**Hand-over after the visit: six-wheel skid-steer drive chassis on pneumatic tyres**

The buyer supplies robot parts to schools, competition teams and test labs. Their customers want a bare driving base, to which they add deck, battery, controllers and arm. They expect 100 a year and will pay us at most 1,400 euros each, motors and tyres included.

**What it must do**
- Carry 181 kg, evenly spread, everything the customer adds included. On uneven ground only four wheels may touch.
- Reach at least 3.5 m/s unloaded.
- Keep climbing a 1 in 20 ramp fully loaded.
- Spin on the spot for as long as asked with 50 kg aboard, and for a few seconds fully loaded.
- Not rock when an arm or load shifts.
- Run on indoor floors, dry tarmac and short grass. No rain or washing.

**Limits**
- 760 mm wide and 700 mm long over everything; 50 mm ground clearance.
- 20 kg at most, so that one adult can lift it.
- An open bay at least 150 mm wide down the middle for battery and controllers.

**What it must fit**
- 12 V 2.5 in. CIM motors, which customers stock: 19.05 mm pilot, two 10-32 holes 50.8 mm apart, 8 mm shaft with 2 mm key. A motor must be changeable at an event without disturbing the drive.
- Their electrics: 12 V 18 Ah battery, 120 A main breaker, 40 A per motor.
- 200 x 50 tyres (ETRTO 50-94).
- Their other wheels: 1.125 in. pilot, six No. 10 bolts on a 1.875 in. circle.
- Decks with 1/4-20 bolts, and 1/4 in. bore encoders on any axle.
- If there are gears in it, shaft centres must suit 20 diametral pitch, so customers can re-gear.

**Our side**
We are a small machining and gear-cutting shop. Our hobs are metric only, and one fitter will build these by hand.

## Design

**What the load and the turn ask for**

I allow 15 kg for the chassis, so the full weight is 196 kg, or 1,923 N. On four wheels that is 481 N each. The ramp asks for 96 N of climb, and rolling at a coefficient of 0.03 takes 58 N: 154 N, held continuously. A chassis at the 20 kg limit would raise these loads by 2.6%.

Spinning is harder, because the end tyres must slide sideways. With the end axles 216 mm from the centre, a 613 mm track, half the weight on the centre pair and a friction of 0.8, each side must push 0.8 x 0.5 x 216 / 613 = 0.14 of the weight. Fully loaded that is 27 N m a side at the wheels. With 50 kg aboard it is 8.9 N m. Rolling adds 2.8 and 0.9 N m.

**Four motors and two stages of gears**

A CIM motor runs free at 5,310 rpm, stalls at 2.42 N m and holds about 0.45 N m continuously. One stage of 50 on 14 teeth is fast enough, but four motors then pull only some 60 N. Three stages pull well but run at 1.2 m/s. Two stages give 12.76 to 1: 416 rpm, or 4.3 m/s on a 197 mm tyre.

At 88% efficiency each motor gives 5.05 N m at the wheels, so four pull 4 x 5.05 / 0.0985 = 205 N. Two motors would give 103 N and fail on the ramp.

**The frame rail is the gearbox**

Separate gearboxes bolted to a rail would mean four more housings to machine, and chains to the other wheels would need tensioning and guarding. The price decides against both. Each side is one 76.2 x 38.1 x 3.175 mm tube in 6061-T6, 508 mm long, with the whole gear train inside. Both sides are the same assembly, turned half round. Steel tubes would add about 2.7 kg and use up the mass margin.

The tube is sawn from extrusion. All bearing seats in both walls are bored in one set-up, so opposite bores line up. It is then powder coated with the seats masked. Windows of 66.7 x 22.6 mm let a 65.1 mm gear through and let fingers hold it.

Left open, the windows and tube ends would let dust into the grease and fingers into the gears. A 2 mm aluminium strip therefore runs the whole length of each tube above and below, on six countersunk 4-40 screws, and the deck rests flat on the upper one. A bent 1 mm plate under the rod bolts closes each tube end, and a flat one under the motor screws closes the bore opposite each motor. With the windows closed nobody can hold a nut inside, so the deck bolts go into rivet nuts in the tube's top wall.

**Driving three wheels the same way**

Each motor sits between the centre and an end axle. Outward, its pinion drives a 50-tooth cluster gear, whose shaft carries a 14-tooth pinion for the end wheel's 50-tooth output gear: two meshes. Inward, a 28-tooth and a 14-tooth idler bridge the distance to a second cluster: four meshes. Both paths turn the wheels the same way at the same ratio.

The shaft centres are 40.64 and 26.67 mm, as 20 diametral pitch requires. Our hob is module 1.25 at 20 degrees, so I shift the profiles (0.5, -0.14 and 0.04 for 14, 28 and 50 teeth) to fill those centres.

If one end wheel jams with the others off the ground, both stalled motors put 54 N m on it. At a 31.75 mm pitch radius that is 1.7 kN, after the train's losses, on a 9.5 mm face. I estimate 450 MPa at the tooth roots, against about 600 allowed in case-hardened 16MnCr5; this is to be tested. The last pinion is therefore cut solid with its shaft, since a hexagon bore would leave only 2.3 mm under the teeth. The other gears are turned, broached and hobbed. All but the keyed motor pinion ride on hexagons: 3/8 in. on the gear shafts, 1/2 in. on the wheel shafts.

**Axles in line, pressures apart**

A dropped centre axle turns more easily, but the deck rocks over it. I keep the axles in line and run the centre tyres at 2.4 bar and the end ones at 1.2, so that the centre pair carries about half the weight. That split needs testing.

**Overhung wheels**

The wheel's middle lies 42 mm outside the outer bearing, and the two FR8 bearings stand 33 mm apart. The outer one carries 481 x 75 / 33 = 1.1 kN, against a static rating of 2.4 kN. The 42CrMo4 shaft sees 481 x 42 = 20 N m there, or 101 MPa at 12.69 mm diameter.

The end screw clamps hub, spacer, inner ring and output gear against a shoulder. The clamp holds the rated torque by my estimate, and a 1/8 in. key takes the stall: 54 N m at 6.35 mm is 8.5 kN, or 130 MPa on the hub's keyway against a yield of some 275. The shaft's inner end is a 6.35 mm stub for an encoder.

Hubs are turned 6061-T6 with the buyer's bolt pattern. The rims are moulded in PA6-GF30. One half serves both sides of the split, so a single mould makes all 1,200 a year. The nylon is clamped at 1.25 kN / 92.7 mm² = 13.5 MPa a boss, under washers.

**Holding the sides apart**

The deck load acts 65 mm inboard of the wheels, so each tube tries to roll over with 888 N x 65 mm = 58 N m. Two rods at each end, 63 mm apart in height, take this as 460 N of push or pull each. They are fluted 6061-T6 extrusions, 457.2 mm long, with one 1/4-20 bolt at each end. No rod crosses the middle.

**Bought parts and leads**

Motors, tyres, 44 ball bearings, keys and fasteners are bought. Each motor keeps its own red and black leads, coiled round the can with bare ends for the customer's controller. There is no brake or harness. If a breaker opens on the ramp, 96 N against 58 can roll the load back, so each side needs a spring-applied brake, the pair good for 2 x 96 x 0.0985 = 19 N m at the wheels, to stop the load as well as hold it; where they fit, with the encoder stubs left free, is to be worked out.

**Building and servicing by hand**

The fitter works outward from the centre. Each large gear goes in through a window or the tube's end, is moved to its place and is held there while its shaft is turned into it; no press fit is engaged at that moment. Two button screws keep each gear shaft's flanged bearing. Then come the motors, grease through the windows, rivet nuts, covers, rods and wheels.

The motor pinion is 21.25 mm across and the pilot only 19.05, so a brass bush round the pilot fills a 22.24 mm seat. The two motor screws run right through the tube, each in a sleeve that takes its clamp to the inner wall. With their heads inside the tube, the end wheel would have to come off to reach them. To change a motor, undo both from outside with a 5/16 in. spanner, in the 15 mm between tube and tyre, and draw the motor inward with its pinion on. The screws back out 5 mm and stay in the tube.

**Check against the brief**

- Payload 181 kg: met on level ground by the sums above. Over a crest the centre pair may carry it all, 962 N a wheel: 2.2 kN on the outer bearing against 2.4, and about 200 MPa in the shaft. That margin is thin, and it and the tyres are to be tested. Sliding sideways at full load brings the outer wheel bearing to about its static rating and, with 0.8 x 481 x 0.0985 = 38 N m more, the shaft to 290 MPa, and dropping the whole load on two wheels would overload bearings and tyres. Both stay open: the shaft's fatigue has to be worked out, and the buyer asked whether drops must be borne, which would take larger bearings.
- Speed: met, 4.3 m/s against 3.5.
- Ramp: met by calculation, 205 N against 154, at about 21 A a motor, 84 A in all against the main breaker's 120. Holding the load there with the power off is missed until the brakes have a place.
- Spin with 50 kg: 10.1 N m a side against 8.9 + 0.9 = 9.8, about 26 A a motor; if the parts still to come bring the chassis to 20 kg, 9.8 x 70 / 65 = 10.6 N m and about 28 A, a miss. More reduction, for which the speed has room, or softer end tyres must then be worked out; to be tested as well, since it rests on the friction and the pressure split.
- Spin at full load: 67 A a motor and some 7 more for rolling, 4 x 74 = 296 A in all, beyond the breakers' ratings of 40 and 120, so for seconds only; to be tested.
- No rocking: axles in line; the give of the soft end tyres is to be tested.
- Width: met, 686 mm of 760 over the valve caps. Length: met, 629 mm of 700.
- Ground clearance: met unloaded, 58 mm under the lower covers and about 55 under the loose leads, against 50; to be tested at full load, when the tyres sink. They may sink 8 mm, and over 5 the leads must be tied higher.
- Mass: met by estimate, 15.6 to 17.7 kg of 20 before the brakes, which have 2.3 kg left; to be weighed with them.
- Bay: met, 229 mm between motors, about 180 with the leads coiled, against 150.
- Motor, tyre, wheel, encoder and gear-centre interfaces: met, with a 19.1 mm bush for the pilot, screws 50.8 mm apart and an 8 mm pinion bore with 2 mm key; 94 mm bead seats; a 28.4 mm hub pilot and six bolts on 47.6 mm; 6.35 mm stubs on all axles; centres for 64 and 42 teeth.
- Motor change without disturbing the drive: met. The gears and all six wheels stay in place: backed out, the screw heads take 9 of the 15 mm beside the end tyre.
- Deck bolts: met, five rivet nuts a tube. They stand inboard of the output gears and, once set, clear them by about 1 mm. No bolt may reach more than 18 mm below the top of the cover, as a gear lies under it.
- Surroundings: to be tested. The ramp leaves 205 - 96 = 109 N for rolling, a coefficient of 0.057; short grass may exceed it and has to be measured. The covers close the windows, the tube ends and the bores opposite the motors, but gaps of about 1 mm at the tube ends and small holes in the side walls stay open, so some dust can still reach the grease. The widest of these holes is 6.6 mm, and the nearest gear lies 9 mm behind it, which keeps fingers out.
- Price: not costed. Parts, brakes, mould and the fitter's hours for 100 a year have to be summed against 1,400 euros each before release. The shared tube, identical sides, single hob and single rim mould serve it.

The model that follows doesn't yet have the brakes. No chassis is to be released until they are in.

design.py (build123d, millimetres) builds the pieces and their assembly, and ends with product, the parts list, where each made piece names the folder of its shop programs. Its other words: bodies: what moves as one, the first standing still; joins: how the copies of a body hold; joints: a tree, each at 0 in the pose drawn; couples: gears, screws, belts and cables; rolls: how it runs on the floor; cables: drawn only; order: each copy with the way it comes from, and how far; show: about six seconds of the product at work; along: threaded on before the wire is fixed; carries: the load of its use; yearly: how many are made in a year; spec: the ratings, loads, sizes and flows of such a product; drives: what moves each axis. Part 1 of 2:

FILE: design.py
"""Six-wheel skid-steer drive chassis: two gearbox tubes, four cross rods, four motors and six pneumatic wheels."""
import math

from build123d import *


# Both sides are one assembly, turned half round. Its pieces are drawn in the rail's frame:
# x along the tube from the centre axle, y up, z outward from the tube's inner face.

# Frame
TUBE_L, TUBE_H, TUBE_W, WALL, TUBE_CORNER = 508, 76.2, 38.1, 3.175, 0.4  # 3 x 1.5 x 1/8 in. tube
ROD_L = 457.2  # the clear width between the tubes
ROD_AF = 12.7
ROD_THREAD_L = 16  # tapped 1/4-20 in each end
ROD_LAND, ROD_FLUTE, ROD_TIP_R, ROD_EDGE_R, ROD_FLUTE_R = 1.5, 2.3, 0.8, 0.5, 1.6
ROD_X, ROD_Y, ROD_HOLE, ROD_LEAD_IN = TUBE_L / 2 - 6.35, 31.5, 6.6, 0.2  # each bolt lies along the top or bottom wall, which bears its clamp (4 N m)
TOP_PITCH = 104.8  # windows and hole groups take turns along the top and the bottom
WINDOW_L, WINDOW_W, WINDOW_R = 66.7, 22.6, 6.35
DECK_HOLE_Z, DECK_HOLE_D = 11.5, 9.92  # one rivet nut a group, in the top wall only and inboard of the output gears
COVER_SCREW_X = 12.7  # from the middle of a group
ENCODER_HOLES, ENCODER_HOLE_D = (10, 37.2), 2.3
LEAD_IN = 0.3

# Threads, as (major diameter, pitch)
UNF_10, UNC_QUARTER, UNC_4 = (4.826, 0.794), (6.35, 1.27), (2.845, 0.635)  # 10-32 UNF, 1/4-20 UNC and 4-40 UNC
CLEAR_10, TAP_DRILL_10, TAP_DRILL_QUARTER = 5.1, 4, 5.1

# Gears, on the centres of 20 diametral pitch
PINION, IDLER, GEAR = 14, 28, 50  # teeth
MODULE, PRESSURE_ANGLE, SHIFT = 1.25, 20, {PINION: 0.5, IDLER: -0.14, GEAR: 0.04}  # a standard metric hob, shifted to fill the inch centres
INCH_MODULE, TOOTH_THINNING, ROOT_R = 25.4 / 20, 0.08, 0.4
RATIO = (GEAR / PINION) ** 2
FACE, TOOTH_LEAD_IN = 9.5, 0.6
BOSS_D, BOSS_H = 13, 0.5  # bears on a bearing's inner ring
GEAR_L, HEX_PINION_L, MOTOR_PINION_L = BOSS_H + FACE, 15, 13.5
OUTPUT_BOSS_D, OUTPUT_BOSS_H, BOSS_ROOT = 16.5, 2.8, 1
SMALL_HEX, LARGE_HEX = 9.54, 12.72  # 3/8 and 1/2 in. across flats, just clear of the journals
SMALL_HEX_BORE, LARGE_HEX_BORE, HEX_CORNER_R = 9.65, 12.85, 0.6
HEX_LEAD_IN = 0.8  # a bore's chamfer reaches past the corners of its shaft
HEX_CONE, HEX_SETBACK = 1.5, 0.3  # a shaft's hexagon starts with a cone, clear of the bearing

# Stations along half a tube, each one mesh further out than the last
STAGE, IDLE = INCH_MODULE * (PINION + GEAR) / 2, INCH_MODULE * (PINION + IDLER) / 2
INNER_CLUSTER_X = STAGE
SMALL_IDLER_X = INNER_CLUSTER_X + STAGE
LARGE_IDLER_X = SMALL_IDLER_X + IDLE
MOTOR_X = LARGE_IDLER_X + IDLE
OUTER_CLUSTER_X = MOTOR_X + STAGE
AXLE_X = OUTER_CLUSTER_X + STAGE


def both_ways(*stations):
    return sorted(way * x for x in stations for way in (-1, 1))


AXLE_XS = [-AXLE_X, 0, AXLE_X]  # in one line: the centre axle is not dropped
MOTOR_XS = both_ways(MOTOR_X)
GEAR_SHAFT_XS = both_ways(INNER_CLUSTER_X, SMALL_IDLER_X, LARGE_IDLER_X, OUTER_CLUSTER_X)
ROD_HOLE_XYS = [(x, y) for x in (-ROD_X, 0, ROD_X) for y in (-ROD_Y, ROD_Y)]
WINDOW_XS = both_ways(TOP_PITCH / 2, 1.5 * TOP_PITCH)
GROUP_XS = [k * TOP_PITCH for k in range(-2, 3)]
COVER_SCREW_XS = both_ways(*[k * TOP_PITCH + COVER_SCREW_X for k in range(3)])

# Covers and deck nuts
TUBE_COVER_W, TUBE_COVER_T, DECK_OPENING_D = 37.5, 2, 14  # the deck rests on the upper cover, clear of the nuts' flanges
FLAT_HEAD_D, FLAT_HEAD_H, FLAT_SINK, CLEAR_4 = 5.7, 1.64, 0.1, 3.2
COVER_SCREW_L = 4.7625  # ends within the tube's wall, clear of the gears
COVER_SHEET, COVER_EDGE, BEND_R = 1, 0.3, 1
END_COVER_GAP, END_COVER_LAP = 1.2, 7  # the gap lets the bend clear the tube's sawn edge
BORE_COVER_W, BORE_COVER_H = 26, 61
DECK_NUT_D, DECK_NUT_L, DECK_NUT_FLANGE_D, DECK_NUT_FLANGE = 9.93, 11, 12.7, 0.9

# Inch ball bearings R6, FR6 and FR8, and their seats
R6_BORE, R6_D, R6_W, R6_FLANGE_D, R6_RACE_D = 9.525, 22.225, 7.14, 24.6, 13.4
R8_BORE, R8_D, R8_W, R8_FLANGE_D, R8_RACE_D = 12.7, 28.575, 7.94, 31.1, 17.4
FLANGE_T = 1.57
# One ring of each bearing is pressed, and the other slides. Every bearing enters from outside the tube.
R6_SEAT, R8_SEAT, R8_PRESS_SEAT = 22.24, 28.59, 28.56  # H7 push fits; only the FR8 on the wheel's side is pressed into its wall
# Spot faces are cut to their distance from the outer face, so the extrusion's width (0.3 either way) moves no bearing.
SPOT_FACE_D, SPOT_FACE = 31.6, 0.4  # under the flange of each inner FR8
FLOAT = 0.2  # under that flange, so that no bearing is pinched
KEEPER_Y = 15  # a button screw above and below each FR6 laps its flange; the wall gives it four threads, and it bears no tooth force
FLANGE_Z, INNER_FLANGE_Z = TUBE_W + FLANGE_T, SPOT_FACE - FLOAT - FLANGE_T
# The FR6 locates a gear shaft both ways. The R6 is pressed on the shaft up to the gear, and floats in the inner wall, just under its face.
BAY = GEAR_L + HEX_PINION_L  # between the two
BAY_END = FLANGE_Z - R6_W
BAY_START = BAY_END - BAY

# Gear shafts and spacers
JOURNAL_FIT, SHAFT_CHAMFER = 0.01, 0.5  # ground to m5 for a pressed inner ring
GEAR_SHAFT_CORNERS, GEAR_JOURNAL_L = 10.8, 7
RELIEF_D, RELIEF_W = 9.3, 1  # a round groove on each side of a pinion shaft's pinion
SLEEVE_D, SLEEVE_BORE, SLEEVE_L = 12.7, 11, HEX_PINION_L
IDLER_SPACER_D, IDLER_SPACER_L = 13.4, GEAR_L

# 2.5 in. CIM motor: its face is z = 0, with a 3/4 in. pilot and two 10-32 holes 2 in. apart
MOTOR_D, MOTOR_L, MOTOR_CAP, CAN_WALL = 63.5, 110, 7, 3
MOTOR_PILOT_D, MOTOR_PILOT_H, MOTOR_SCREW_Y, MOTOR_SCREW_DEPTH = 19.05, 2.5, 25.4, 9
MOTOR_SHAFT_D, MOTOR_SHAFT_L, MOTOR_COLLAR_Z = 8, 33, 3.4
MOTOR_BOSS_D, MOTOR_BOSS_H = 21, 4
TIE_X, TIE_D, TIE_HEAD_D, TIE_SINK = 26.5, 4, 7, 3
GROMMET_R, GROMMET_ANGLE, LEAD_D, LEAD_SPACING = 21, -45, 3.4, 5
CORE_D, CORE_START, CORE_L, CORE_SLOTS, AIR_GAP = 44, -68, 48, 10, 0.5
COMMUTATOR_D, COMMUTATOR_START, COMMUTATOR_L, BRUSH, BRUSH_PLATE_Z = 20, -95, 14, 7, -96
MOTOR_KEY, MOTOR_KEY_L = 2, 10  # 2 mm parallel key
PINION_SPACER_D, PINION_SPACER_BORE, PINION_SPACER_L = 12, 8.1, 3.6
MOTOR_PINION_Z = MOTOR_COLLAR_Z + PINION_SPACER_L
MOTOR_KEY_Z = MOTOR_PINION_Z + MOTOR_PINION_L / 2
# A bush centres the pilot in a seat wide enough for the pinion, so a motor is changed with its pinion on
BUSH_BORE, BUSH_D, BUSH_L, BUSH_FLANGE_D, BUSH_FLANGE = 19.1, 22.2, 5, 25.4, 0.8
RECESS_D, RECESS = 26, 1.3  # takes the bush's flange
# Each motor screw runs through the tube in a sleeve, so that it can be undone with the wheels on and never squeezes the tube
SCREW_SLEEVE_D, SCREW_SLEEVE_HOLE_D, SCREW_SLEEVE_END = 9, 9.5, TUBE_W + 0.3
MOTOR_RATED, MOTOR_STALL, MOTOR_RPM, TRAIN_EFFICIENCY = 0.45, 2.42, 5310, 0.88  # N m, N m, free speed

# Wheel: 200 x 50 tyre on a split rim; six No. 10 bolts on a 1.875 in. circle round a 1.125 in. pilot
TYRE_D, TYRE_W, TREAD_H = 197, 49, 1.5
CARCASS_T, INNER_TUBE_T = 3.5, 1.2
TREAD_COUNT, TREAD_ROWS, TREAD_ROW_ANGLE = 48, 7, 22.5
BLOCK_W, BLOCK_POINT, BLOCK_FILL = 9.4, 3.1, 0.88  # a block's width, the length of its points, and its share of the pitch
BLOCK_NOTCH, SEAM_W, SEAM_DEPTH = 1.5, 0.5, 0.3  # the notch in each flank, and the mould's seam round the crown
SECTION_R = TYRE_D / 2 - TREAD_H - TYRE_W / 2  # from the axle to the middle of the tyre's section
RIM_D = 106
BEAD_D, BEAD_Z, BEAD_W, BEAD_GRIP = 94, 18.5, 6, 0.3  # ETRTO 50-94; the beads are stretched over the rim
RIM_H, RIM_WALL, RIM_BORE, RIM_HUB_WALL, RIM_LEAD_IN = 22.8, 3, 28.6, 2.2, 0.5
RIM_DRAFT, PIN_DRAFT = 1, 0.6
BOLT_CIRCLE, BOLT_COUNT, RIM_BOSS_D = 47.625, 6, 12
RIM_SCREW_R, RIM_SCREW_COUNT, RIM_SCREW_BOSS_H = 35, 3, 8
# The nylon is clamped only under captive washers and flange nuts, at 1.2 N m over the locknut's drag: 1.25 kN and 14 MPa a boss.
WASHER_D, WASHER_T = 12.7, 1.2
RIB_T, RIB_H, RIB_ROOT_R = 2, 12, 0.6
RIM_HUB_H = RIB_H + 1
VALVE_R, VALVE_D, VALVE_BEND, VALVE_SLOT_W, VALVE_SLOT_H = 34, 6, 5, 10.6, 4.2
VALVE_THREAD, VALVE_CAP_D, VALVE_CAP_Z, VALVE_CAP_L = (7.7, 0.794), 9.5, 25.5, 11  # Schrader 8V1
VALVE_TIP = VALVE_CAP_Z + VALVE_CAP_L - 3
HUB_D, HUB_FLANGE = 57.15, 3.2
HUB_PILOT_D, HUB_PILOT_L = 28.4, 44
WHEEL_SPACER_D, WHEEL_SPACER_BORE, WHEEL_SPACER_L, WHEEL_SPACER_NOSE = 22, 12.8, 12.3, 17
HUB_Z = FLANGE_Z + WHEEL_SPACER_L
HUB_END = HUB_Z + HUB_FLANGE + HUB_PILOT_L
WHEEL_Z = HUB_Z + HUB_FLANGE + RIM_H
AXLE_HEIGHT = TYRE_D / 2

# Wheel shaft: 1/2 in. keyed end with a 1/4-20 hole, and a 1/4 in. stub for an encoder
STUB_D, STUB_END, SHAFT_START = 6.35, -15, -4.5
CLIP_GROOVE_D, CLIP_GROOVE_W, CLIP_D, CLIP_T = 10, 1.25, 20, 1.2  # DIN 6799 size 10
CLIP_Z = INNER_FLANGE_Z - CLIP_GROOVE_W
SHOULDER_D, SHOULDER_Z, WHEEL_SHAFT_CORNERS = 15.4, INNER_FLANGE_Z + R8_W, 14.2
OUTER_FR8_Z = FLANGE_Z - R8_W
HEX_START, HEX_END = OUTER_FR8_Z - OUTPUT_BOSS_H - FACE, OUTER_FR8_Z - HEX_SETBACK
SLIP_JOURNAL_D, WHEEL_SEAT_D, WHEEL_SEAT_Z = 12.69, 12.67, FLANGE_Z + 1  # g6 under the outer FR8
# The shaft ends inside the hub, so the end screw (10 N m, 8 kN) clamps hub, spacer, inner ring and output gear against the shoulder.
SHAFT_END, END_THREAD_L, END_DRILL_L = HUB_END - 0.8, 17, 21
WHEEL_KEY, WHEEL_KEY_L, WHEEL_KEY_Z = 3.175, 44.45, HUB_Z + 22.6  # 1/8 x 1-3/4 in. square key; the clamp alone holds the rated torque
WHEEL_KEYWAY_L, KEY_PLAY = WHEEL_KEY_L + 0.2, 0.03
END_WASHER_BORE, END_WASHER_D, END_WASHER_T = 7.1, 19.05, 3.2
NUT_AF, NUT_H, NUT_FLANGE = 9.525, 6, 1
HUB_BOLT_L, RIM_SCREW_L, MOTOR_SCREW_L = 57.15, 25.4, 44.45
KEEPER_L, END_SCREW_L, ROD_BOLT_L = 6.35, 15.875, 50.8
CAP_HEAD_10, CAP_HEAD_QUARTER = (7.9, 3.97), (9.5, 4.76)  # ASME B18.3 head and key

UP = (Align.CENTER, Align.CENTER, Align.MIN)
DOWN = (Align.CENTER, Align.CENTER, Align.MAX)


def polar(radius, degrees):
    return radius * math.cos(math.radians(degrees)), radius * math.sin(math.radians(degrees))


def section(outline):
    """The half section of a round piece, from (radius, z) corners."""
    with BuildSketch(Plane.XZ) as half:
        with BuildLine():
            Polyline(*outline, close=True)
        make_face()
    return half.sketch


def ring_outline(bore, outside, length, edge):
    """A ring's half section with its four edges broken."""
    a, b = bore / 2, outside / 2
    return [(a, edge), (a + edge, 0), (b - edge, 0), (b, edge), (b, length - edge), (b - edge, length), (a + edge, length), (a, length - edge)]


def hexagon(across_flats, z=0):
    with BuildSketch(Plane.XY.offset(z)) as sketch:
        RegularPolygon(across_flats / 2, 6, major_radius=False)
    return sketch.sketch


def key_outline(width, length, z, x):
    """A round-ended key or keyway that lies along z on the +x side of a shaft."""
    with BuildSketch(Plane.YZ.offset(x)) as sketch:
        with Locations((0, z)):
            SlotOverall(length, width, rotation=90)
    return sketch.sketch


def key_floor(shaft_d, key):
    """From the axis to the floor of a keyway that takes half the key's height at its sides."""
    return round(math.sqrt(shaft_d**2 - key**2) / 2 - key / 2, 2)


def keyway_top(shaft_d, key):
    return key_floor(shaft_d, key) + key + 0.15


# ---------------------------------------------------------------- frame


def tube_section():
    with BuildSketch() as box:
        RectangleRounded(TUBE_H, TUBE_W, TUBE_CORNER)
        RectangleRounded(TUBE_H - 2 * WALL, TUBE_W - 2 * WALL, TUBE_CORNER, mode=Mode.SUBTRACT)
    return box.sketch


def make_gearbox_tube():
    with BuildPart() as tube:
        extrude(Plane.YZ * Pos(0, TUBE_W / 2) * tube_section(), amount=TUBE_L / 2, both=True)

        keepers = [(x, y) for x in GEAR_SHAFT_XS for y in (-KEEPER_Y, KEEPER_Y)]
        motor_screws = [(x, y) for x in MOTOR_XS for y in (-MOTOR_SCREW_Y, MOTOR_SCREW_Y)]
        with BuildSketch():  # inner wall
            with Locations(*[(x, 0) for x in AXLE_XS]):
                Circle(R8_SEAT / 2)
                with GridLocations(*ENCODER_HOLES, 2, 2):
                    Circle(ENCODER_HOLE_D / 2)
            with Locations(*[(x, 0) for x in GEAR_SHAFT_XS + MOTOR_XS]):
                Circle(R6_SEAT / 2)
            with Locations(*motor_screws):
                Circle(CLEAR_10 / 2)
            with Locations(*keepers):
                Circle(TAP_DRILL_10 / 2)
        extrude(amount=WALL, mode=Mode.SUBTRACT)
        for stations, d, depth in ((AXLE_XS, SPOT_FACE_D, SPOT_FACE), (MOTOR_XS, RECESS_D, RECESS)):
            with Locations(*[(x, 0) for x in stations]):
                Cylinder(d / 2, depth, align=UP, mode=Mode.SUBTRACT)

        with BuildSketch(Plane.XY.offset(TUBE_W)):  # outer wall; the motors' seats are bored through it
            with Locations(*[(x, 0) for x in AXLE_XS]):
                Circle(R8_PRESS_SEAT / 2)
            with Locations(*[(x, 0) for x in GEAR_SHAFT_XS + MOTOR_XS]):
                Circle(R6_SEAT / 2)
            with Locations(*motor_screws):
                Circle(SCREW_SLEEVE_HOLE_D / 2)
            with Locations(*keepers):
                Circle(UNF_10[0] / 2)
        extrude(amount=-WALL, mode=Mode.SUBTRACT)
        seats = [e for e in tube.edges().filter_by(GeomType.CIRCLE) if round(2 * e.radius, 2) in (R6_SEAT, R8_SEAT, R8_PRESS_SEAT)]
        chamfer([e for e in seats if round(e.arc_center.Z, 2) in (0, SPOT_FACE, RECESS, TUBE_W)], LEAD_IN)

        with Locations(*ROD_HOLE_XYS):
            Cylinder(ROD_HOLE / 2, TUBE_W, align=UP, mode=Mode.SUBTRACT)

        with BuildSketch(Plane.XZ):  # top and bottom
            with Locations(*[(x, TUBE_W / 2) for x in WINDOW_XS]):
                RectangleRounded(WINDOW_L, WINDOW_W, WINDOW_R)
            with Locations(*[(x, TUBE_W / 2) for x in COVER_SCREW_XS]):
                Circle(UNC_4[0] / 2)
        extrude(amount=TUBE_H / 2, both=True, mode=Mode.SUBTRACT)

        with BuildSketch(Plane.XZ):  # top only
            with Locations(*[(x, DECK_HOLE_Z) for x in GROUP_XS]):
                Circle(DECK_HOLE_D / 2)
        extrude(amount=-TUBE_H / 2, mode=Mode.SUBTRACT)
    return tube.part


def rod_section():
    """A 1/2 in. hexagon with a flute down each flat, and a bore at the core size of a 1/4-20 tap."""
    corner = ROD_AF / 2 / math.cos(math.radians(30))
    flute_w = corner - 2 * ROD_LAND
    with BuildSketch() as rod:
        RegularPolygon(corner, 6)
        fillet(rod.vertices(), ROD_TIP_R)
        with PolarLocations(ROD_AF / 2, 6, start_angle=30):
            Polygon((0, -flute_w / 2), (1, -flute_w / 2), (1, flute_w / 2), (0, flute_w / 2), (-ROD_FLUTE, 0), align=None, mode=Mode.SUBTRACT)
        by_radius = rod.vertices().group_by(lambda v: round(math.hypot(v.X, v.Y), 2))
        fillet(by_radius[1], ROD_EDGE_R)
        fillet(rod.vertices().group_by(lambda v: round(math.hypot(v.X, v.Y), 2))[0], ROD_FLUTE_R)
        Circle(TAP_DRILL_QUARTER / 2, mode=Mode.SUBTRACT)
    return rod.sketch


def make_cross_rod():
    with BuildPart() as rod:
        extrude(rod_section(), amount=ROD_L)
        with Locations((0, 0, 0), (0, 0, ROD_L - ROD_THREAD_L)):
            Cylinder(UNC_QUARTER[0] / 2, ROD_THREAD_L, align=UP, mode=Mode.SUBTRACT)
        chamfer([e for e in rod.edges().filter_by(GeomType.CIRCLE) if e.is_closed and round(e.arc_center.Z, 2) in (0, ROD_L)], ROD_LEAD_IN)
    return rod.part


def make_tube_cover():
    """A strip over the windows. Its large holes let the deck bolts by; under the tube they lie on solid wall."""
    with BuildPart() as cover:
        with BuildSketch():
            Rectangle(TUBE_L, TUBE_COVER_W)
            with Locations(*[(x, TUBE_W / 2 - DECK_HOLE_Z) for x in GROUP_XS]):
                Circle(DECK_OPENING_D / 2, mode=Mode.SUBTRACT)
            with Locations(*[(x, 0) for x in COVER_SCREW_XS]):
                Circle(CLEAR_4 / 2, mode=Mode.SUBTRACT)
        extrude(amount=TUBE_COVER_T)
        with Locations(*[(x, 0, TUBE_COVER_T - FLAT_SINK) for x in COVER_SCREW_XS]):
            Cone(UNC_4[0] / 2, FLAT_HEAD_D / 2, FLAT_HEAD_H, align=DOWN, mode=Mode.SUBTRACT)
            Cylinder(FLAT_HEAD_D / 2, FLAT_SINK, align=UP, mode=Mode.SUBTRACT)
    return cover.part


def make_end_cover():
    """Bent round the outer edge of the tube's +x end, and held under two rod bolts."""
    start, end, top = ROD_X - END_COVER_LAP, TUBE_L / 2 + END_COVER_GAP, TUBE_W + COVER_SHEET
    with BuildPart() as cover:
        with BuildSketch(Plane.XZ) as bent:
            with BuildLine():
                Polyline((start, TUBE_W), (end, TUBE_W), (end, COVER_EDGE), (end + COVER_SHEET, COVER_EDGE), (end + COVER_SHEET, top), (start, top), close=True)
            make_face()
            for x, z, blend in ((end, TUBE_W, BEND_R), (end + COVER_SHEET, top, BEND_R + COVER_SHEET)):
                fillet(bent.vertices().sort_by_distance((x, z, 0))[0], blend)
        extrude(amount=TUBE_H / 2 - COVER_EDGE, both=True)
        with Locations((ROD_X, -ROD_Y, TUBE_W), (ROD_X, ROD_Y, TUBE_W)):
            Cylinder(ROD_HOLE / 2, COVER_SHEET, align=UP, mode=Mode.SUBTRACT)
    return cover.part


def make_bore_cover():
    """Closes the bore opposite a motor, under the heads of the motor's screws."""
    with BuildPart() as cover:
        with BuildSketch():
            RectangleRounded(BORE_COVER_W, BORE_COVER_H, 3)
            with Locations((0, -MOTOR_SCREW_Y), (0, MOTOR_SCREW_Y)):
                Circle(CLEAR_10 / 2, mode=Mode.SUBTRACT)
        extrude(amount=COVER_SHEET)
    return cover.part


def make_screw_sleeve():
    return turned(ring_outline(CLEAR_10, SCREW_SLEEVE_D, SCREW_SLEEVE_END - WALL, LEAD_IN))


# ---------------------------------------------------------------- gear train


def tip_d(teeth):
    return MODULE * (teeth + 2 + 2 * SHIFT[teeth])


def tooth_gap(teeth):
    """The gap that the hob leaves on +x: root fillets and involute flanks."""
    angle, pitch_r = math.radians(PRESSURE_ANGLE), MODULE * teeth / 2
    base_r, half_gap = pitch_r * math.cos(angle), MODULE * (math.pi / 4 - SHIFT[teeth] * math.tan(angle)) + TOOTH_THINNING / 2
    depth = MODULE * (1.25 - SHIFT[teeth]) - ROOT_R
    corner = half_gap - depth * math.tan(angle) - ROOT_R / math.cos(angle)

    def involute(radius):
        roll = math.acos(min(base_r / radius, 1))
        return half_gap / pitch_r + math.tan(roll) - roll - math.tan(angle) + angle

    root = []
    for k in range(13):
        along = depth / math.tan(angle) * (k / 12) ** 1.5
        grow = 1 + ROOT_R / math.hypot(along, depth)
        x, y = along * grow, pitch_r - depth * grow
        root.append((math.hypot(x, y), math.atan2(x, y) - (along - corner) / pitch_r))
    first, last = root[-1][0], tip_d(teeth) / 2 + 0.3
    flank = [root[-1]] + [(r, involute(r)) for r in (first + (last - first) * k / 6 for k in range(1, 7))]
    with BuildSketch() as gap:
        with BuildLine():
            for way in (1, -1):
                for curve in (root, flank):
                    Spline(*[polar(r, way * math.degrees(a)) for r, a in curve])
            for r, a in (root[0], flank[-1]):
                Line(polar(r, math.degrees(a)), polar(r, -math.degrees(a)))
        make_face()
    return gap.sketch


def hex_bore(across_flats):
    with BuildSketch() as bore:
        RegularPolygon(across_flats / 2, 6, major_radius=False)
        fillet(bore.vertices(), HEX_CORNER_R)
    return bore.sketch


def gear_outline(teeth, face, bore, boss_d, boss_h, key):
    """A gear blank's half section: the teeth stand on z = 0, the boss above them."""
    a, b, top, mouth, e = bore / 2, tip_d(teeth) / 2, face + boss_h, LEAD_IN if key else HEX_LEAD_IN, TOOTH_LEAD_IN
    root = [(boss_d / 2 + BOSS_ROOT, face), (boss_d / 2, face + BOSS_ROOT)] if boss_h > 2 * BOSS_ROOT else [(boss_d / 2, face)]
    boss = [*root, (boss_d / 2, top)] if boss_h else []
    return [(a, mouth), (a + mouth, 0), (b - e, 0), (b, e), (b, face - e), (b - e, face), *boss, (a + mouth, top), (a, top - mouth)]


def tooth_gaps(teeth, z=0):
    """All the gaps of a gear that has a tooth on +x."""
    gap = tooth_gap(teeth)
    with BuildSketch(Plane.XY.offset(z)) as gaps:
        with PolarLocations(0, teeth, start_angle=180 / teeth):
            add(gap)
    return gaps.sketch


def cut_gear(teeth, face, bore, boss_d=0, boss_h=0, key=0):
    """A spur gear with a hexagon bore, or a round one with a keyway."""
    socket = hex_bore(bore)
    with BuildPart() as gear:
        revolve(section(gear_outline(teeth, face, bore, boss_d, boss_h, key)), Axis.Z)
        extrude(tooth_gaps(teeth), amount=face, mode=Mode.SUBTRACT)
        with BuildSketch():
            if key:
                Rectangle(keyway_top(bore, key), key + KEY_PLAY, align=(Align.MIN, Align.CENTER))
            else:
                add(socket)
        extrude(amount=face + boss_h, mode=Mode.SUBTRACT)
    return gear.part


MOTOR_PINION = dict(teeth=PINION, face=MOTOR_PINION_L, bore=MOTOR_SHAFT_D, key=MOTOR_KEY)
HEX_PINION = dict(teeth=PINION, face=HEX_PINION_L - BOSS_H, bore=SMALL_HEX_BORE, boss_d=BOSS_D, boss_h=BOSS_H)
IDLER_GEAR = dict(teeth=IDLER, face=FACE, bore=SMALL_HEX_BORE, boss_d=BOSS_D, boss_h=BOSS_H)
CLUSTER_GEAR = dict(teeth=GEAR, face=FACE, bore=SMALL_HEX_BORE, boss_d=BOSS_D, boss_h=BOSS_H)
OUTPUT_GEAR = dict(teeth=GEAR, face=FACE, bore=LARGE_HEX_BORE, boss_d=OUTPUT_BOSS_D, boss_h=OUTPUT_BOSS_H)


def make_motor_pinion():
    return cut_gear(**MOTOR_PINION)


def make_hex_pinion():
    return cut_gear(**HEX_PINION)


def make_idler_gear():
    return cut_gear(**IDLER_GEAR)


def make_cluster_gear():
    return cut_gear(**CLUSTER_GEAR)


def make_output_gear():
    return cut_gear(**OUTPUT_GEAR)


def hexagon_flats(across_flats, corners, z):
    """What is milled off a round shaft to leave a hexagon."""
    with BuildSketch(Plane.XY.offset(z)) as flats:
        Circle(corners)
        RegularPolygon(across_flats / 2, 6, major_radius=False, mode=Mode.SUBTRACT)
    return flats.sketch


def gear_shaft_outline(*middle):
    """Two journals, and the cone that leads into the hexagon; z = 0 is the face of the R6 that bears on the gear."""
    journal, end, e = (R6_BORE + JOURNAL_FIT) / 2, BAY + GEAR_JOURNAL_L, SHAFT_CHAMFER
    return [(0, -GEAR_JOURNAL_L), (journal - e, -GEAR_JOURNAL_L), (journal, e - GEAR_JOURNAL_L), (journal, HEX_SETBACK), (GEAR_SHAFT_CORNERS / 2, HEX_SETBACK + HEX_CONE),
            *middle, (journal, BAY), (journal, end - e), (journal - e, end), (0, end)]


def make_gear_shaft():
    """A 3/8 in. hexagon for an idler and its spacer."""
    with BuildPart() as shaft:
        revolve(section(gear_shaft_outline((GEAR_SHAFT_CORNERS / 2, BAY))), Axis.Z)
        extrude(hexagon_flats(SMALL_HEX, GEAR_SHAFT_CORNERS, 0), amount=BAY, mode=Mode.SUBTRACT)
    return shaft.part


def make_pinion_shaft():
    """A 3/8 in. hexagon for the cluster gear, and the final pinion, which is cut from the solid to bear both motors' stall."""
    tip, top, e = tip_d(PINION) / 2, BAY - BOSS_H, TOOTH_LEAD_IN
    with BuildPart() as shaft:
        revolve(section(gear_shaft_outline(
            (GEAR_SHAFT_CORNERS / 2, GEAR_L), (tip - e, GEAR_L), (tip, GEAR_L + e), (tip, top - e), (tip - e, top), (BOSS_D / 2, top), (BOSS_D / 2, BAY))), Axis.Z)
        with BuildSketch(Plane.XZ):
            with Locations((RELIEF_D / 2, GEAR_L - RELIEF_W / 2), (RELIEF_D / 2, BAY + RELIEF_W / 2)):
                SlotOverall(tip, RELIEF_W, align=(Align.MIN, Align.CENTER))
        revolve(axis=Axis.Z, mode=Mode.SUBTRACT)
        extrude(hexagon_flats(SMALL_HEX, GEAR_SHAFT_CORNERS, 0), amount=GEAR_L, mode=Mode.SUBTRACT)
        extrude(tooth_gaps(PINION, GEAR_L), amount=top - GEAR_L, mode=Mode.SUBTRACT)
    return shaft.part


def make_wheel_shaft():
    stub, journal, slip, seat, groove, e = STUB_D / 2, (R8_BORE + JOURNAL_FIT) / 2, SLIP_JOURNAL_D / 2, WHEEL_SEAT_D / 2, CLIP_GROOVE_D / 2, SHAFT_CHAMFER
    with BuildPart() as shaft:
        revolve(section([
            (0, STUB_END), (stub - e, STUB_END), (stub, STUB_END + e), (stub, SHAFT_START), (journal - e, SHAFT_START), (journal, SHAFT_START + e),
            (journal, CLIP_Z), (groove, CLIP_Z), (groove, INNER_FLANGE_Z), (journal, INNER_FLANGE_Z), (journal, SHOULDER_Z), (SHOULDER_D / 2, SHOULDER_Z),
            (SHOULDER_D / 2, HEX_START), (WHEEL_SHAFT_CORNERS / 2, HEX_START), (WHEEL_SHAFT_CORNERS / 2, HEX_END - HEX_CONE), (slip, HEX_END),
            (slip, WHEEL_SEAT_Z - e), (seat, WHEEL_SEAT_Z), (seat, SHAFT_END - e), (seat - e, SHAFT_END), (0, SHAFT_END)]), Axis.Z)
        extrude(hexagon_flats(LARGE_HEX, SHOULDER_D, HEX_START), amount=HEX_END - HEX_START, mode=Mode.SUBTRACT)
        extrude(key_outline(WHEEL_KEY, WHEEL_KEYWAY_L, WHEEL_KEY_Z, key_floor(R8_BORE, WHEEL_KEY)), amount=WHEEL_KEY, mode=Mode.SUBTRACT)
        thread, drill, floor = UNC_QUARTER[0] / 2, TAP_DRILL_QUARTER / 2, SHAFT_END - END_DRILL_L
        revolve(section([
            (0, SHAFT_END), (thread + LEAD_IN, SHAFT_END), (thread, SHAFT_END - LEAD_IN), (thread, SHAFT_END - END_THREAD_L), (drill, SHAFT_END - END_THREAD_L),
            (drill, floor), (0, floor - drill / math.tan(math.radians(70)))]), Axis.Z, mode=Mode.SUBTRACT)
    return shaft.part


BRASS_SLEEVE_OUTLINE = ring_outline(SLEEVE_BORE, SLEEVE_D, SLEEVE_L, 0.15)
IDLER_SPACER_OUTLINE = ring_outline(SLEEVE_BORE, IDLER_SPACER_D, IDLER_SPACER_L, 0.2)
PINION_SPACER_OUTLINE = ring_outline(PINION_SPACER_BORE, PINION_SPACER_D, PINION_SPACER_L, LEAD_IN)
PILOT_BUSH_OUTLINE = [
    (BUSH_BORE / 2, LEAD_IN), (BUSH_BORE / 2 + LEAD_IN, 0), (BUSH_FLANGE_D / 2 - 0.2, 0), (BUSH_FLANGE_D / 2, 0.2), (BUSH_FLANGE_D / 2, BUSH_FLANGE), (BUSH_D / 2, BUSH_FLANGE),
    (BUSH_D / 2, BUSH_L - LEAD_IN), (BUSH_D / 2 - LEAD_IN, BUSH_L), (BUSH_BORE / 2 + LEAD_IN, BUSH_L), (BUSH_BORE / 2, BUSH_L - LEAD_IN)]
WHEEL_SPACER_OUTLINE = [  # its nose bears on the bearing's inner ring only
    (WHEEL_SPACER_BORE / 2, LEAD_IN), (WHEEL_SPACER_BORE / 2 + LEAD_IN, 0), (WHEEL_SPACER_D / 2 - LEAD_IN, 0), (WHEEL_SPACER_D / 2, LEAD_IN),
    (WHEEL_SPACER_D / 2, WHEEL_SPACER_L - 1), (WHEEL_SPACER_NOSE / 2, WHEEL_SPACER_L),
    (WHEEL_SPACER_BORE / 2 + LEAD_IN, WHEEL_SPACER_L), (WHEEL_SPACER_BORE / 2, WHEEL_SPACER_L - LEAD_IN)]


def turned(outline):
    with BuildPart() as piece:
        revolve(section(outline), Axis.Z)
    return piece.part


def make_brass_sleeve():
    return turned(BRASS_SLEEVE_OUTLINE)


def make_idler_spacer():
    return turned(IDLER_SPACER_OUTLINE)


def make_pinion_spacer():
    return turned(PINION_SPACER_OUTLINE)


def make_pilot_bush():
    return turned(PILOT_BUSH_OUTLINE)


def make_wheel_spacer():
    return turned(WHEEL_SPACER_OUTLINE)


# ---------------------------------------------------------------- wheel

HUB_L = HUB_FLANGE + HUB_PILOT_L
HUB_OUTLINE = [
    (R8_BORE / 2, 0.5), (R8_BORE / 2 + 0.5, 0), (HUB_D / 2 - LEAD_IN, 0), (HUB_D / 2, LEAD_IN), (HUB_D / 2, HUB_FLANGE - LEAD_IN), (HUB_D / 2 - LEAD_IN, HUB_FLANGE),
    (HUB_PILOT_D / 2, HUB_FLANGE), (HUB_PILOT_D / 2, HUB_L - 1), (HUB_PILOT_D / 2 - 1, HUB_L), (R8_BORE / 2 + 0.5, HUB_L), (R8_BORE / 2, HUB_L - 0.5)]
BOLT_XYS = [polar(BOLT_CIRCLE / 2, 360 * (k + 0.5) / BOLT_COUNT) for k in range(BOLT_COUNT)]
RIM_SCREW_XYS = [polar(RIM_SCREW_R, 360 * (k + 0.5) / RIM_SCREW_COUNT) for k in range(RIM_SCREW_COUNT)]


def make_hub():
    with BuildPart() as hub:
        revolve(section(HUB_OUTLINE), Axis.Z)
        with BuildSketch():
            Rectangle(keyway_top(R8_BORE, WHEEL_KEY), WHEEL_KEY + KEY_PLAY, align=(Align.MIN, Align.CENTER))
            with Locations(*BOLT_XYS):
                Circle(CLEAR_10 / 2)
        extrude(amount=HUB_L, mode=Mode.SUBTRACT)
    return hub.part


def rim_openings():
    """The bore, the bolt holes and the valve's slot of a rim half."""
    lean = math.tan(math.radians(PIN_DRAFT))
    with BuildPart() as openings:
        for places, d, height in (([(0, 0)], RIM_BORE, RIM_HUB_H - RIM_LEAD_IN), (BOLT_XYS, CLEAR_10, RIM_H), (RIM_SCREW_XYS, CLEAR_10, RIM_SCREW_BOSS_H)):
            with Locations(*places):
                Cone(d / 2 + height * lean, d / 2, height, align=UP)
        with BuildSketch():
            SlotCenterPoint((BEAD_D / 2, 0), (VALVE_R, 0), VALVE_SLOT_W + 0.4)
        extrude(amount=VALVE_SLOT_H, taper=3)
    return openings.part


RIM_PARTING = BEAD_Z + RIM_WALL / 2


def make_rim_half():
    """A dish on its split face, z = 0; two go back to back, with the valve on +x."""
    lean, bead, lip, hub = math.tan(math.radians(RIM_DRAFT)), BEAD_D / 2, RIM_D / 2, RIM_BORE / 2 + RIM_HUB_WALL
    top, openings = BEAD_Z + RIM_WALL, rim_openings()
    with BuildPart() as rim:
        with BuildSketch(Plane.XZ) as half:
            with BuildLine():
                Polyline((lip - RIM_WALL / 2, top), (bead - RIM_WALL, top), (bead - RIM_WALL - BEAD_Z * lean, RIM_WALL), (hub + (RIM_HUB_H - RIM_WALL) * lean, RIM_WALL),
                         (hub, RIM_HUB_H), (0, RIM_HUB_H), (0, 0), (bead - BEAD_Z * lean, 0), (bead, BEAD_Z), (lip - RIM_WALL / 2, BEAD_Z))
                ThreePointArc((lip - RIM_WALL / 2, BEAD_Z), (lip, RIM_PARTING), (lip - RIM_WALL / 2, top))
            make_face()
            for radius, z, blend in ((bead - RIM_WALL, top, 4), (bead, BEAD_Z, 1), (bead - RIM_WALL, RIM_WALL, 1), (hub, RIM_WALL, 0.4), (bead, 0, 1)):
                fillet(half.vertices().sort_by_distance((radius, z, 0))[0], blend)
        revolve(axis=Axis.Z)
        for places, height in ((BOLT_XYS, RIM_H), (RIM_SCREW_XYS, RIM_SCREW_BOSS_H)):
            with Locations(*places):
                Cone(RIM_BOSS_D / 2 + height * math.tan(math.radians(PIN_DRAFT)), RIM_BOSS_D / 2, height, align=UP)
        start, end = hub - 1, bead - RIM_WALL / 2
        with BuildSketch(Plane.XY.offset(RIM_WALL / 2)):
            with PolarLocations((start + end) / 2, BOLT_COUNT, start_angle=180 / BOLT_COUNT):
                Rectangle(end - start, RIB_T)
        extrude(amount=RIB_H - RIM_WALL / 2, taper=PIN_DRAFT)
        on_web = rim.edges().filter_by_position(Axis.Z, RIM_WALL - 0.01, RIM_WALL + 0.01).filter_by(Plane.XY)
        fillet([e for e in on_web if e.geom_type == GeomType.LINE or e.geom_type == GeomType.CIRCLE and e.radius < RIM_BOSS_D], RIB_ROOT_R)
        add(openings, mode=Mode.SUBTRACT)
        with Locations((0, 0, RIM_HUB_H)):
            Cone(RIM_BORE / 2, RIM_BORE / 2 + RIM_LEAD_IN, RIM_LEAD_IN, align=DOWN, mode=Mode.SUBTRACT)
    return rim.part


def tyre_room(inset):
    """The section of the room inside the tyre, less an inset."""
    radius, side, floor = TYRE_W / 2 - CARCASS_T - inset, BEAD_Z - BEAD_W - inset, BEAD_D / 2 + inset
    with BuildSketch(Plane.XZ) as room:
        with BuildLine():
            ThreePointArc((SECTION_R, -radius), (SECTION_R + radius, 0), (SECTION_R, radius))
            for way in (1, -1):
                TangentArc((SECTION_R, way * radius), (RIM_D / 2, way * side), tangent=(-1, 0))
            Polyline((RIM_D / 2, side), (floor, side), (floor, -side), (RIM_D / 2, -side))
        make_face()
    return room.sketch


def tyre_carcass():
    radius, bead, room = TYRE_W / 2, BEAD_D / 2, tyre_room(0)
    with BuildPart() as carcass:
        with BuildSketch(Plane.XZ):
            with BuildLine():
                ThreePointArc((SECTION_R, -radius), (SECTION_R + radius, 0), (SECTION_R, radius))
                for way in (1, -1):
                    TangentArc((SECTION_R, way * radius), (RIM_D / 2, way * BEAD_Z), tangent=(-1, 0))
                Polyline((RIM_D / 2, BEAD_Z), (bead + 1, BEAD_Z), (bead - BEAD_GRIP, BEAD_Z - 1.3), (bead - BEAD_GRIP, 1.3 - BEAD_Z), (bead + 1, -BEAD_Z), (RIM_D / 2, -BEAD_Z))
            make_face()
        revolve(axis=Axis.Z)
        revolve(room, Axis.Z, mode=Mode.SUBTRACT)
        Cylinder(bead + 1, 2 * (BEAD_Z - BEAD_W), mode=Mode.SUBTRACT)
    return carcass.part


def tread_block(row_angle):
    """One pointed block with notched flanks, standing on the carcass at -x."""
    x, z = polar(TYRE_W / 2, row_angle)
    half_l, half_w = BLOCK_FILL * math.pi * (SECTION_R + x) / TREAD_COUNT, BLOCK_W / 2
    with BuildPart() as block:
        with BuildSketch(Plane.XZ):
            with Locations((SECTION_R, 0)):
                Circle(TYRE_W / 2 + TREAD_H)
                Circle(TYRE_W / 2, mode=Mode.SUBTRACT)
                Rectangle(TYRE_W, 2 * TYRE_W, align=(Align.MIN, Align.CENTER), mode=Mode.INTERSECT)
            with Locations((TYRE_D / 2, 0)):
                Rectangle(2 * SEAM_DEPTH, SEAM_W, mode=Mode.SUBTRACT)
        revolve(axis=Axis.Z)
        with BuildSketch(Plane((-SECTION_R - x, 0, z), x_dir=(0, 1, 0), z_dir=(-x, 0, z))):
            flank = [(half_l, 0), (half_l - BLOCK_POINT, half_w), (0, half_w - BLOCK_NOTCH), (BLOCK_POINT - half_l, half_w)]
            Polygon(*flank, *[(-u, -v) for u, v in flank], align=None)
        extrude(amount=2 * TREAD_H, both=True, mode=Mode.INTERSECT)
    return block.part.solid()


def make_tyre():
    """The carcass with its staggered rows of tread blocks."""
    carcass, blocks = tyre_carcass(), []
    for row in range(-(TREAD_ROWS // 2), TREAD_ROWS // 2 + 1):
        blocks += PolarLocations(0, TREAD_COUNT, start_angle=row % 2 * 180 / TREAD_COUNT) * tread_block(row * TREAD_ROW_ANGLE)
    with BuildPart() as tyre:
        add(carcass.fuse(*blocks, glue=True))
    return tyre.part


def make_inner_tube():
    outside, inside = tyre_room(0), tyre_room(INNER_TUBE_T)
    with BuildPart() as tube:
        revolve(outside, Axis.Z)
        revolve(inside, Axis.Z, mode=Mode.SUBTRACT)
        with BuildSketch(Plane.YZ.offset(BEAD_D / 2 - 1)):
            Circle(VALVE_D / 2 + 0.02)
        extrude(amount=INNER_TUBE_T + 2, mode=Mode.SUBTRACT)
    return tube.part


def make_valve_stem():
    """Leaves the inner tube between the rim halves and bends outward."""
    start = BEAD_D / 2 + INNER_TUBE_T
    with BuildPart() as stem:
        with BuildLine(Plane.XZ) as way:
            FilletPolyline((start, 0), (VALVE_R, 0), (VALVE_R, VALVE_TIP), radius=VALVE_BEND)
        with BuildSketch(Plane.YZ.offset(start)):
            Circle(VALVE_D / 2)
            Circle(VALVE_D / 4, mode=Mode.SUBTRACT)
        sweep(path=way.line)
        with BuildSketch(Plane.XY.offset(VALVE_CAP_Z - 2)):
            with Locations((VALVE_R, 0)):
                Circle(VALVE_THREAD[0] / 2)
                Circle(VALVE_D / 3, mode=Mode.SUBTRACT)
        extrude(amount=VALVE_TIP - VALVE_CAP_Z + 2)
    return stem.part


def make_valve_cap():
    with BuildPart() as cap:
        Cylinder(VALVE_CAP_D / 2, VALVE_CAP_L, align=UP)
        fillet(cap.edges().sort_by(Axis.Z)[-1], 3)
        Cylinder(VALVE_THREAD[0] / 2, VALVE_TIP - VALVE_CAP_Z, align=UP, mode=Mode.SUBTRACT)
    return cap.part


# ---------------------------------------------------------------- bought motor

CAN_BORE = MOTOR_D - 2 * CAN_WALL
MOTOR_JOURNAL, MOTOR_BORE = MOTOR_SHAFT_D - 0.02, MOTOR_SHAFT_D + 0.02
TIE_XYS = [(-TIE_X, 0), (TIE_X, 0)]
GROMMET_AT = Location((*polar(GROMMET_R, GROMMET_ANGLE), 0), GROMMET_ANGLE + 90)
GROMMET_NECK = (LEAD_SPACING + LEAD_D + 2.6, LEAD_D + 2.6)


def make_motor_can():
    with BuildPart() as can:
        with BuildSketch(Plane.XY.offset(-MOTOR_CAP)):
            Circle(MOTOR_D / 2)
            Circle(CAN_BORE / 2, mode=Mode.SUBTRACT)
        extrude(amount=2 * MOTOR_CAP - MOTOR_L)
    return can.part


def make_motor_front_cap():
    r, pilot, bore, spigot = MOTOR_D / 2, MOTOR_PILOT_D / 2, MOTOR_BORE / 2, -MOTOR_CAP - 4
    with BuildPart() as cap:
        revolve(section([
            (bore, MOTOR_PILOT_H), (pilot - LEAD_IN, MOTOR_PILOT_H), (pilot, MOTOR_PILOT_H - LEAD_IN), (pilot, 0), (r - 0.5, 0), (r, -0.5), (r, -MOTOR_CAP),
            (CAN_BORE / 2, -MOTOR_CAP), (CAN_BORE / 2, spigot), (21, spigot), (20, -3), (9, -3), (8, spigot), (bore, spigot)]), Axis.Z)
        with Locations((0, -MOTOR_SCREW_Y), (0, MOTOR_SCREW_Y)):
            Cylinder(UNF_10[0] / 2, MOTOR_SCREW_DEPTH, align=DOWN, mode=Mode.SUBTRACT)
        with Locations(*[(x, y, spigot) for x, y in TIE_XYS]):
            Cylinder(TIE_D / 2, 8, align=UP, mode=Mode.SUBTRACT)
    return cap.part


def make_motor_rear_cap():
    """Its outer face is z = 0, and the can lies above it."""
    r, boss, bore, spigot = MOTOR_D / 2, MOTOR_BOSS_D / 2, MOTOR_BORE / 2, MOTOR_CAP + 2
    with BuildPart() as cap:
        with BuildSketch(Plane.XZ) as half:
            with BuildLine():
                Polyline((0, -MOTOR_BOSS_H), (boss - 0.7, -MOTOR_BOSS_H), (boss, 0), (r, 0), (r, MOTOR_CAP), (CAN_BORE / 2, MOTOR_CAP), (CAN_BORE / 2, spigot),
                         (26, spigot), (26, 5), (8, 5), (7, 11), (bore, 11), (bore, -1), (0, -1), close=True)
            make_face()
            for radius, z, blend in ((r, 0, 1.5), (boss, -MOTOR_BOSS_H, 1.5), (boss, 0, 1)):
                fillet(half.vertices().sort_by_distance((radius, z, 0))[0], blend)
        revolve(axis=Axis.Z)
        with Locations(*TIE_XYS):
            Cylinder(TIE_HEAD_D / 2 + 0.2, TIE_SINK, align=UP, mode=Mode.SUBTRACT)
            Cylinder(TIE_D / 2 + 0.1, spigot, align=UP, mode=Mode.SUBTRACT)
        with BuildSketch():
            with Locations(GROMMET_AT):
                SlotOverall(*GROMMET_NECK)
        extrude(amount=5, mode=Mode.SUBTRACT)
    return cap.part


def make_motor_grommet():
    with BuildPart() as grommet:
        with BuildSketch():
            SlotOverall(*GROMMET_NECK)
        extrude(amount=5)
        with BuildSketch():
            SlotOverall(GROMMET_NECK[0] + 2, GROMMET_NECK[1] + 2)
        extrude(amount=-1)
        with GridLocations(LEAD_SPACING, 0, 2, 1):
            Cylinder(LEAD_D / 2 + 0.1, 12, mode=Mode.SUBTRACT)
    return grommet.part


TIE_L = MOTOR_L - TIE_SINK - 4


def make_motor_tie_screw():
    with BuildPart() as screw:
        Cylinder(TIE_HEAD_D / 2, TIE_SINK - 0.2, align=UP)
        fillet(screw.edges().sort_by(Axis.Z)[-1], 1.5)
        Cylinder(TIE_D / 2, TIE_L, align=DOWN)
        with BuildSketch(Plane.XY.offset(TIE_SINK)):
            Rectangle(4, 0.9)
            Rectangle(0.9, 4)
        extrude(amount=-2, mode=Mode.SUBTRACT)
    return screw.part


def make_motor_magnet():
    inside = CORE_D / 2 + AIR_GAP
    with BuildPart() as magnet:
        revolve(section([(inside, CORE_START - 2), (CAN_BORE / 2, CORE_START - 2), (CAN_BORE / 2, CORE_START + CORE_L + 2), (inside, CORE_START + CORE_L + 2)]), Axis.Z, 130)
    return magnet.part


def core_slots():
    with BuildSketch(Plane.XY.offset(CORE_START)) as slots:
        with PolarLocations(0, CORE_SLOTS):
            Polygon((11, -1.5), (19.5, -4), (19.5, 4), (11, 1.5), align=None)
    return slots.sketch


def make_motor_armature():
    """The shaft with its keyway and collar, and the slotted core."""
    with BuildPart() as armature:
        r, collar = MOTOR_JOURNAL / 2, MOTOR_PILOT_H + 0.1
        revolve(section([
            (0, -MOTOR_L), (r, -MOTOR_L), (r, CORE_START), (CORE_D / 2, CORE_START), (CORE_D / 2, CORE_START + CORE_L), (r, CORE_START + CORE_L),
            (r, -14), (6, -14), (6, -MOTOR_CAP - 4.1), (r, -MOTOR_CAP - 4.1), (r, collar), (5.5, collar), (5.5, MOTOR_COLLAR_Z), (r, MOTOR_COLLAR_Z),
            (r, MOTOR_SHAFT_L - 0.5), (r - 0.5, MOTOR_SHAFT_L), (0, MOTOR_SHAFT_L)]), Axis.Z)
        extrude(core_slots(), amount=CORE_L, mode=Mode.SUBTRACT)
        with BuildSketch(Plane.XY.offset(CORE_START)):
            with PolarLocations(CORE_D / 2 - 1, CORE_SLOTS):
                Rectangle(4, 2)
        extrude(amount=CORE_L, mode=Mode.SUBTRACT)
        extrude(key_outline(MOTOR_KEY, MOTOR_KEY_L + 0.2, MOTOR_KEY_Z, key_floor(MOTOR_SHAFT_D, MOTOR_KEY)), amount=MOTOR_KEY, mode=Mode.SUBTRACT)
    return armature.part


def make_motor_winding():
    """The coils in the core's slots, their heads, and the commutator."""
    r, commutator, front = MOTOR_JOURNAL / 2, COMMUTATOR_D / 2, CORE_START + CORE_L
    with BuildPart() as winding:
        extrude(core_slots(), amount=CORE_L)
        revolve(section([(8, front), (20.5, front), (20.5, front + 3), (17, front + 7), (8, front + 7)]), Axis.Z)
        revolve(section([
            (r, COMMUTATOR_START), (commutator, COMMUTATOR_START), (commutator, COMMUTATOR_START + COMMUTATOR_L), (17, CORE_START - 8),
            (20.5, CORE_START - 4), (20.5, CORE_START), (r, CORE_START)]), Axis.Z)
    return winding.part


def make_motor_brush_plate():
    """An insulating plate on the rear cap, with a holder for each brush."""
    with BuildPart() as plate:
        with BuildSketch(Plane.XY.offset(BRUSH_PLATE_Z)):
            Circle(CAN_BORE / 2 - 0.3)
            Rectangle(2 * TIE_X - TIE_D - 2, CAN_BORE, mode=Mode.INTERSECT)
            Circle(COMMUTATOR_D / 2 + 1.5, mode=Mode.SUBTRACT)
        extrude(amount=1.6)
        with BuildSketch(Plane.XY.offset(BRUSH_PLATE_Z)):
            with GridLocations(0, 38, 1, 2):
                Rectangle(BRUSH + 2, 15)
        extrude(amount=BRUSH + 4)
        with BuildSketch(Plane.XY.offset(BRUSH_PLATE_Z)):
            with GridLocations(0, 38, 1, 2):
                Circle(3)
        extrude(amount=-MOTOR_L + 5 - BRUSH_PLATE_Z)
        with Locations((0, 0, BRUSH_PLATE_Z + 3)):
            Box(BRUSH, 50, BRUSH, align=UP, mode=Mode.SUBTRACT)
    return plate.part


def make_motor_brush():
    with BuildPart() as brush:
        with BuildSketch(Plane.XY.offset(BRUSH_PLATE_Z + 3)):
            Rectangle(BRUSH, 25, align=(Align.CENTER, Align.MIN))
            Circle(COMMUTATOR_D / 2 + 0.03, mode=Mode.SUBTRACT)
        extrude(amount=BRUSH)
    return brush.part


# ---------------------------------------------------------------- bought bearings, keys and fasteners


def make_inner_ring(bore, race_d, width):
    return turned(ring_outline(bore, race_d, width, LEAD_IN))


def make_outer_ring(race_d, outside, width, flange_d=0):
    """From z = 0 to its flange, if it has one."""
    a, b, rim, e = race_d / 2 + 0.05, outside / 2, outside / 2 - 1.7, LEAD_IN
    top = [(b, width - FLANGE_T), (flange_d / 2, width - FLANGE_T), (flange_d / 2, width)] if flange_d else [(b, width - e), (b - e, width)]
    return turned([(a, 0.5), (rim, 0.5), (rim, 0), (b - e, 0), (b, e), *top, (rim, width), (rim, width - 0.5), (a, width - 0.5)])


def shank(thread, length):
    r, e = thread[0] / 2, 0.6 * thread[1]
    return [(0, -length), (r - e, -length), (r, e - length), (r, 0)]


def make_socket_screw(thread, length, head_d, key):
    head = thread[0]
    with BuildPart() as screw:
        revolve(section([*shank(thread, length), (head_d / 2, 0), (head_d / 2, head - 0.4), (head_d / 2 - 0.4, head), (0, head)]), Axis.Z)
        extrude(hexagon(key, head), amount=-0.55 * head, mode=Mode.SUBTRACT)
    return screw.part


def make_washer_screw(length):
    """A 10-32 cap screw with a captive washer, which bears on z = 0."""
    plain = make_socket_screw(UNF_10, length, *CAP_HEAD_10)
    with BuildPart() as screw:
        Cylinder(WASHER_D / 2, WASHER_T, align=UP)
        with Locations((0, 0, WASHER_T)):
            add(plain)
    return screw.part


def make_keeper_screw():
    with BuildPart() as screw:
        with BuildSketch(Plane.XZ):
            with BuildLine():
                Polyline((2, 2.6), (0, 2.6), *shank(UNF_10, KEEPER_L), (4.6, 0), (4.6, 0.5))
                RadiusArc((2, 2.6), (4.6, 0.5), 5)
            make_face()
        revolve(axis=Axis.Z)
        extrude(hexagon(3.175, 2.6), amount=-1.8, mode=Mode.SUBTRACT)
    return screw.part


def make_rod_bolt():
    with BuildPart() as bolt:
        extrude(hexagon(9.525), amount=5.8)
        revolve(section([(0, 0), (6, 0), (6, 5), (4.6, 5.8), (0, 5.8)]), Axis.Z, mode=Mode.INTERSECT)
        revolve(section([*shank(UNC_QUARTER, ROD_BOLT_L), (6.2, 0), (6.2, 1.2), (0, 1.2)]), Axis.Z)
    return bolt.part


def make_motor_screw():
    with BuildPart() as bolt:
        extrude(hexagon(7.94), amount=3)
        revolve(section([(0, 0), (5, 0), (5, 2.5), (4, 3), (0, 3)]), Axis.Z, mode=Mode.INTERSECT)
        revolve(section([*shank(UNF_10, MOTOR_SCREW_L), (2, 1), (0, 1)]), Axis.Z)
    return bolt.part


def make_cover_screw():
    """A countersunk screw, with the top of its head on z = 0."""
    with BuildPart() as screw:
        revolve(section([*shank(UNC_4, COVER_SCREW_L)[:3], (UNC_4[0] / 2, -FLAT_HEAD_H), (FLAT_HEAD_D / 2, 0), (0, 0)]), Axis.Z)
        extrude(hexagon(1.5875), amount=-1, mode=Mode.SUBTRACT)
    return screw.part


def make_deck_nut():
    """A rivet nut, drawn without the bulge that sets it, which is about 13.5 across."""
    bore, body, flange = UNC_QUARTER[0] / 2, DECK_NUT_D / 2, DECK_NUT_FLANGE_D / 2
    return turned([(bore, -DECK_NUT_L), (body, -DECK_NUT_L), (body, 0), (flange, 0), (flange, DECK_NUT_FLANGE), (bore, DECK_NUT_FLANGE)])

def make_locknut():
    bore, flats = UNF_10[0] / 2, NUT_AF / 2
    with BuildPart() as nut:
        extrude(hexagon(NUT_AF), amount=NUT_H)
        revolve(section([(bore, 0), (flats, 0), (5.6, 0.5), (5.6, 3.8), (flats - 0.2, 4.4), (flats - 0.2, NUT_H - 0.7), (flats - 0.9, NUT_H), (bore, NUT_H)]), Axis.Z, mode=Mode.INTERSECT)
    return nut.part


def make_flange_locknut():
    plain = make_locknut()
    with BuildPart() as nut:
        with BuildSketch():
            Circle(WASHER_D / 2)
            Circle(UNF_10[0] / 2, mode=Mode.SUBTRACT)
        extrude(amount=NUT_FLANGE)
        with Locations((0, 0, NUT_FLANGE)):
            add(plain)
    return nut.part


def make_key(shaft_d, key, length):
    with BuildPart() as piece:
        extrude(key_outline(key, length, 0, key_floor(shaft_d, key)), amount=key)
    return piece.part


def make_shaft_clip():
    with BuildPart() as clip:
        with BuildSketch():
            Circle(CLIP_D / 2)
            Circle(CLIP_GROOVE_D / 2, mode=Mode.SUBTRACT)
            Polygon((0, -4.2), (CLIP_D / 2, -4.9), (CLIP_D / 2, 4.9), (0, 4.2), align=None, mode=Mode.SUBTRACT)
        extrude(amount=CLIP_T)
    return clip.part


def make_push_ring():
    """Its six teeth lean outward and bite on the motor shaft."""
    with BuildPart() as ring:
        revolve(section([(3.97, 0.7), (5.5, 0), (7.2, 0), (7.2, 0.3), (5.5, 0.3), (3.97, 1)]), Axis.Z)
        with PolarLocations(4.3, 6):
            Box(2.2, 1, 3, mode=Mode.SUBTRACT)
    return ring.part


def make_end_washer():
    return turned([(END_WASHER_BORE / 2, 0), (END_WASHER_D / 2, 0), (END_WASHER_D / 2, END_WASHER_T), (END_WASHER_BORE / 2, END_WASHER_T)])


# ---------------------------------------------------------------- where every copy stands, and how it gets there

SIDES = {"left": -1, "right": 1}
OVER = Rot(X=180)
GEAR_ASIDE = 5  # brings a gear from either plane to the middle of a window
VALVE_ANGLES = {("left", -1): 150, ("left", 0): 200, ("left", 1): 190, ("right", -1): 72, ("right", 0): 84, ("right", 1): 250}  # from the rail's +x
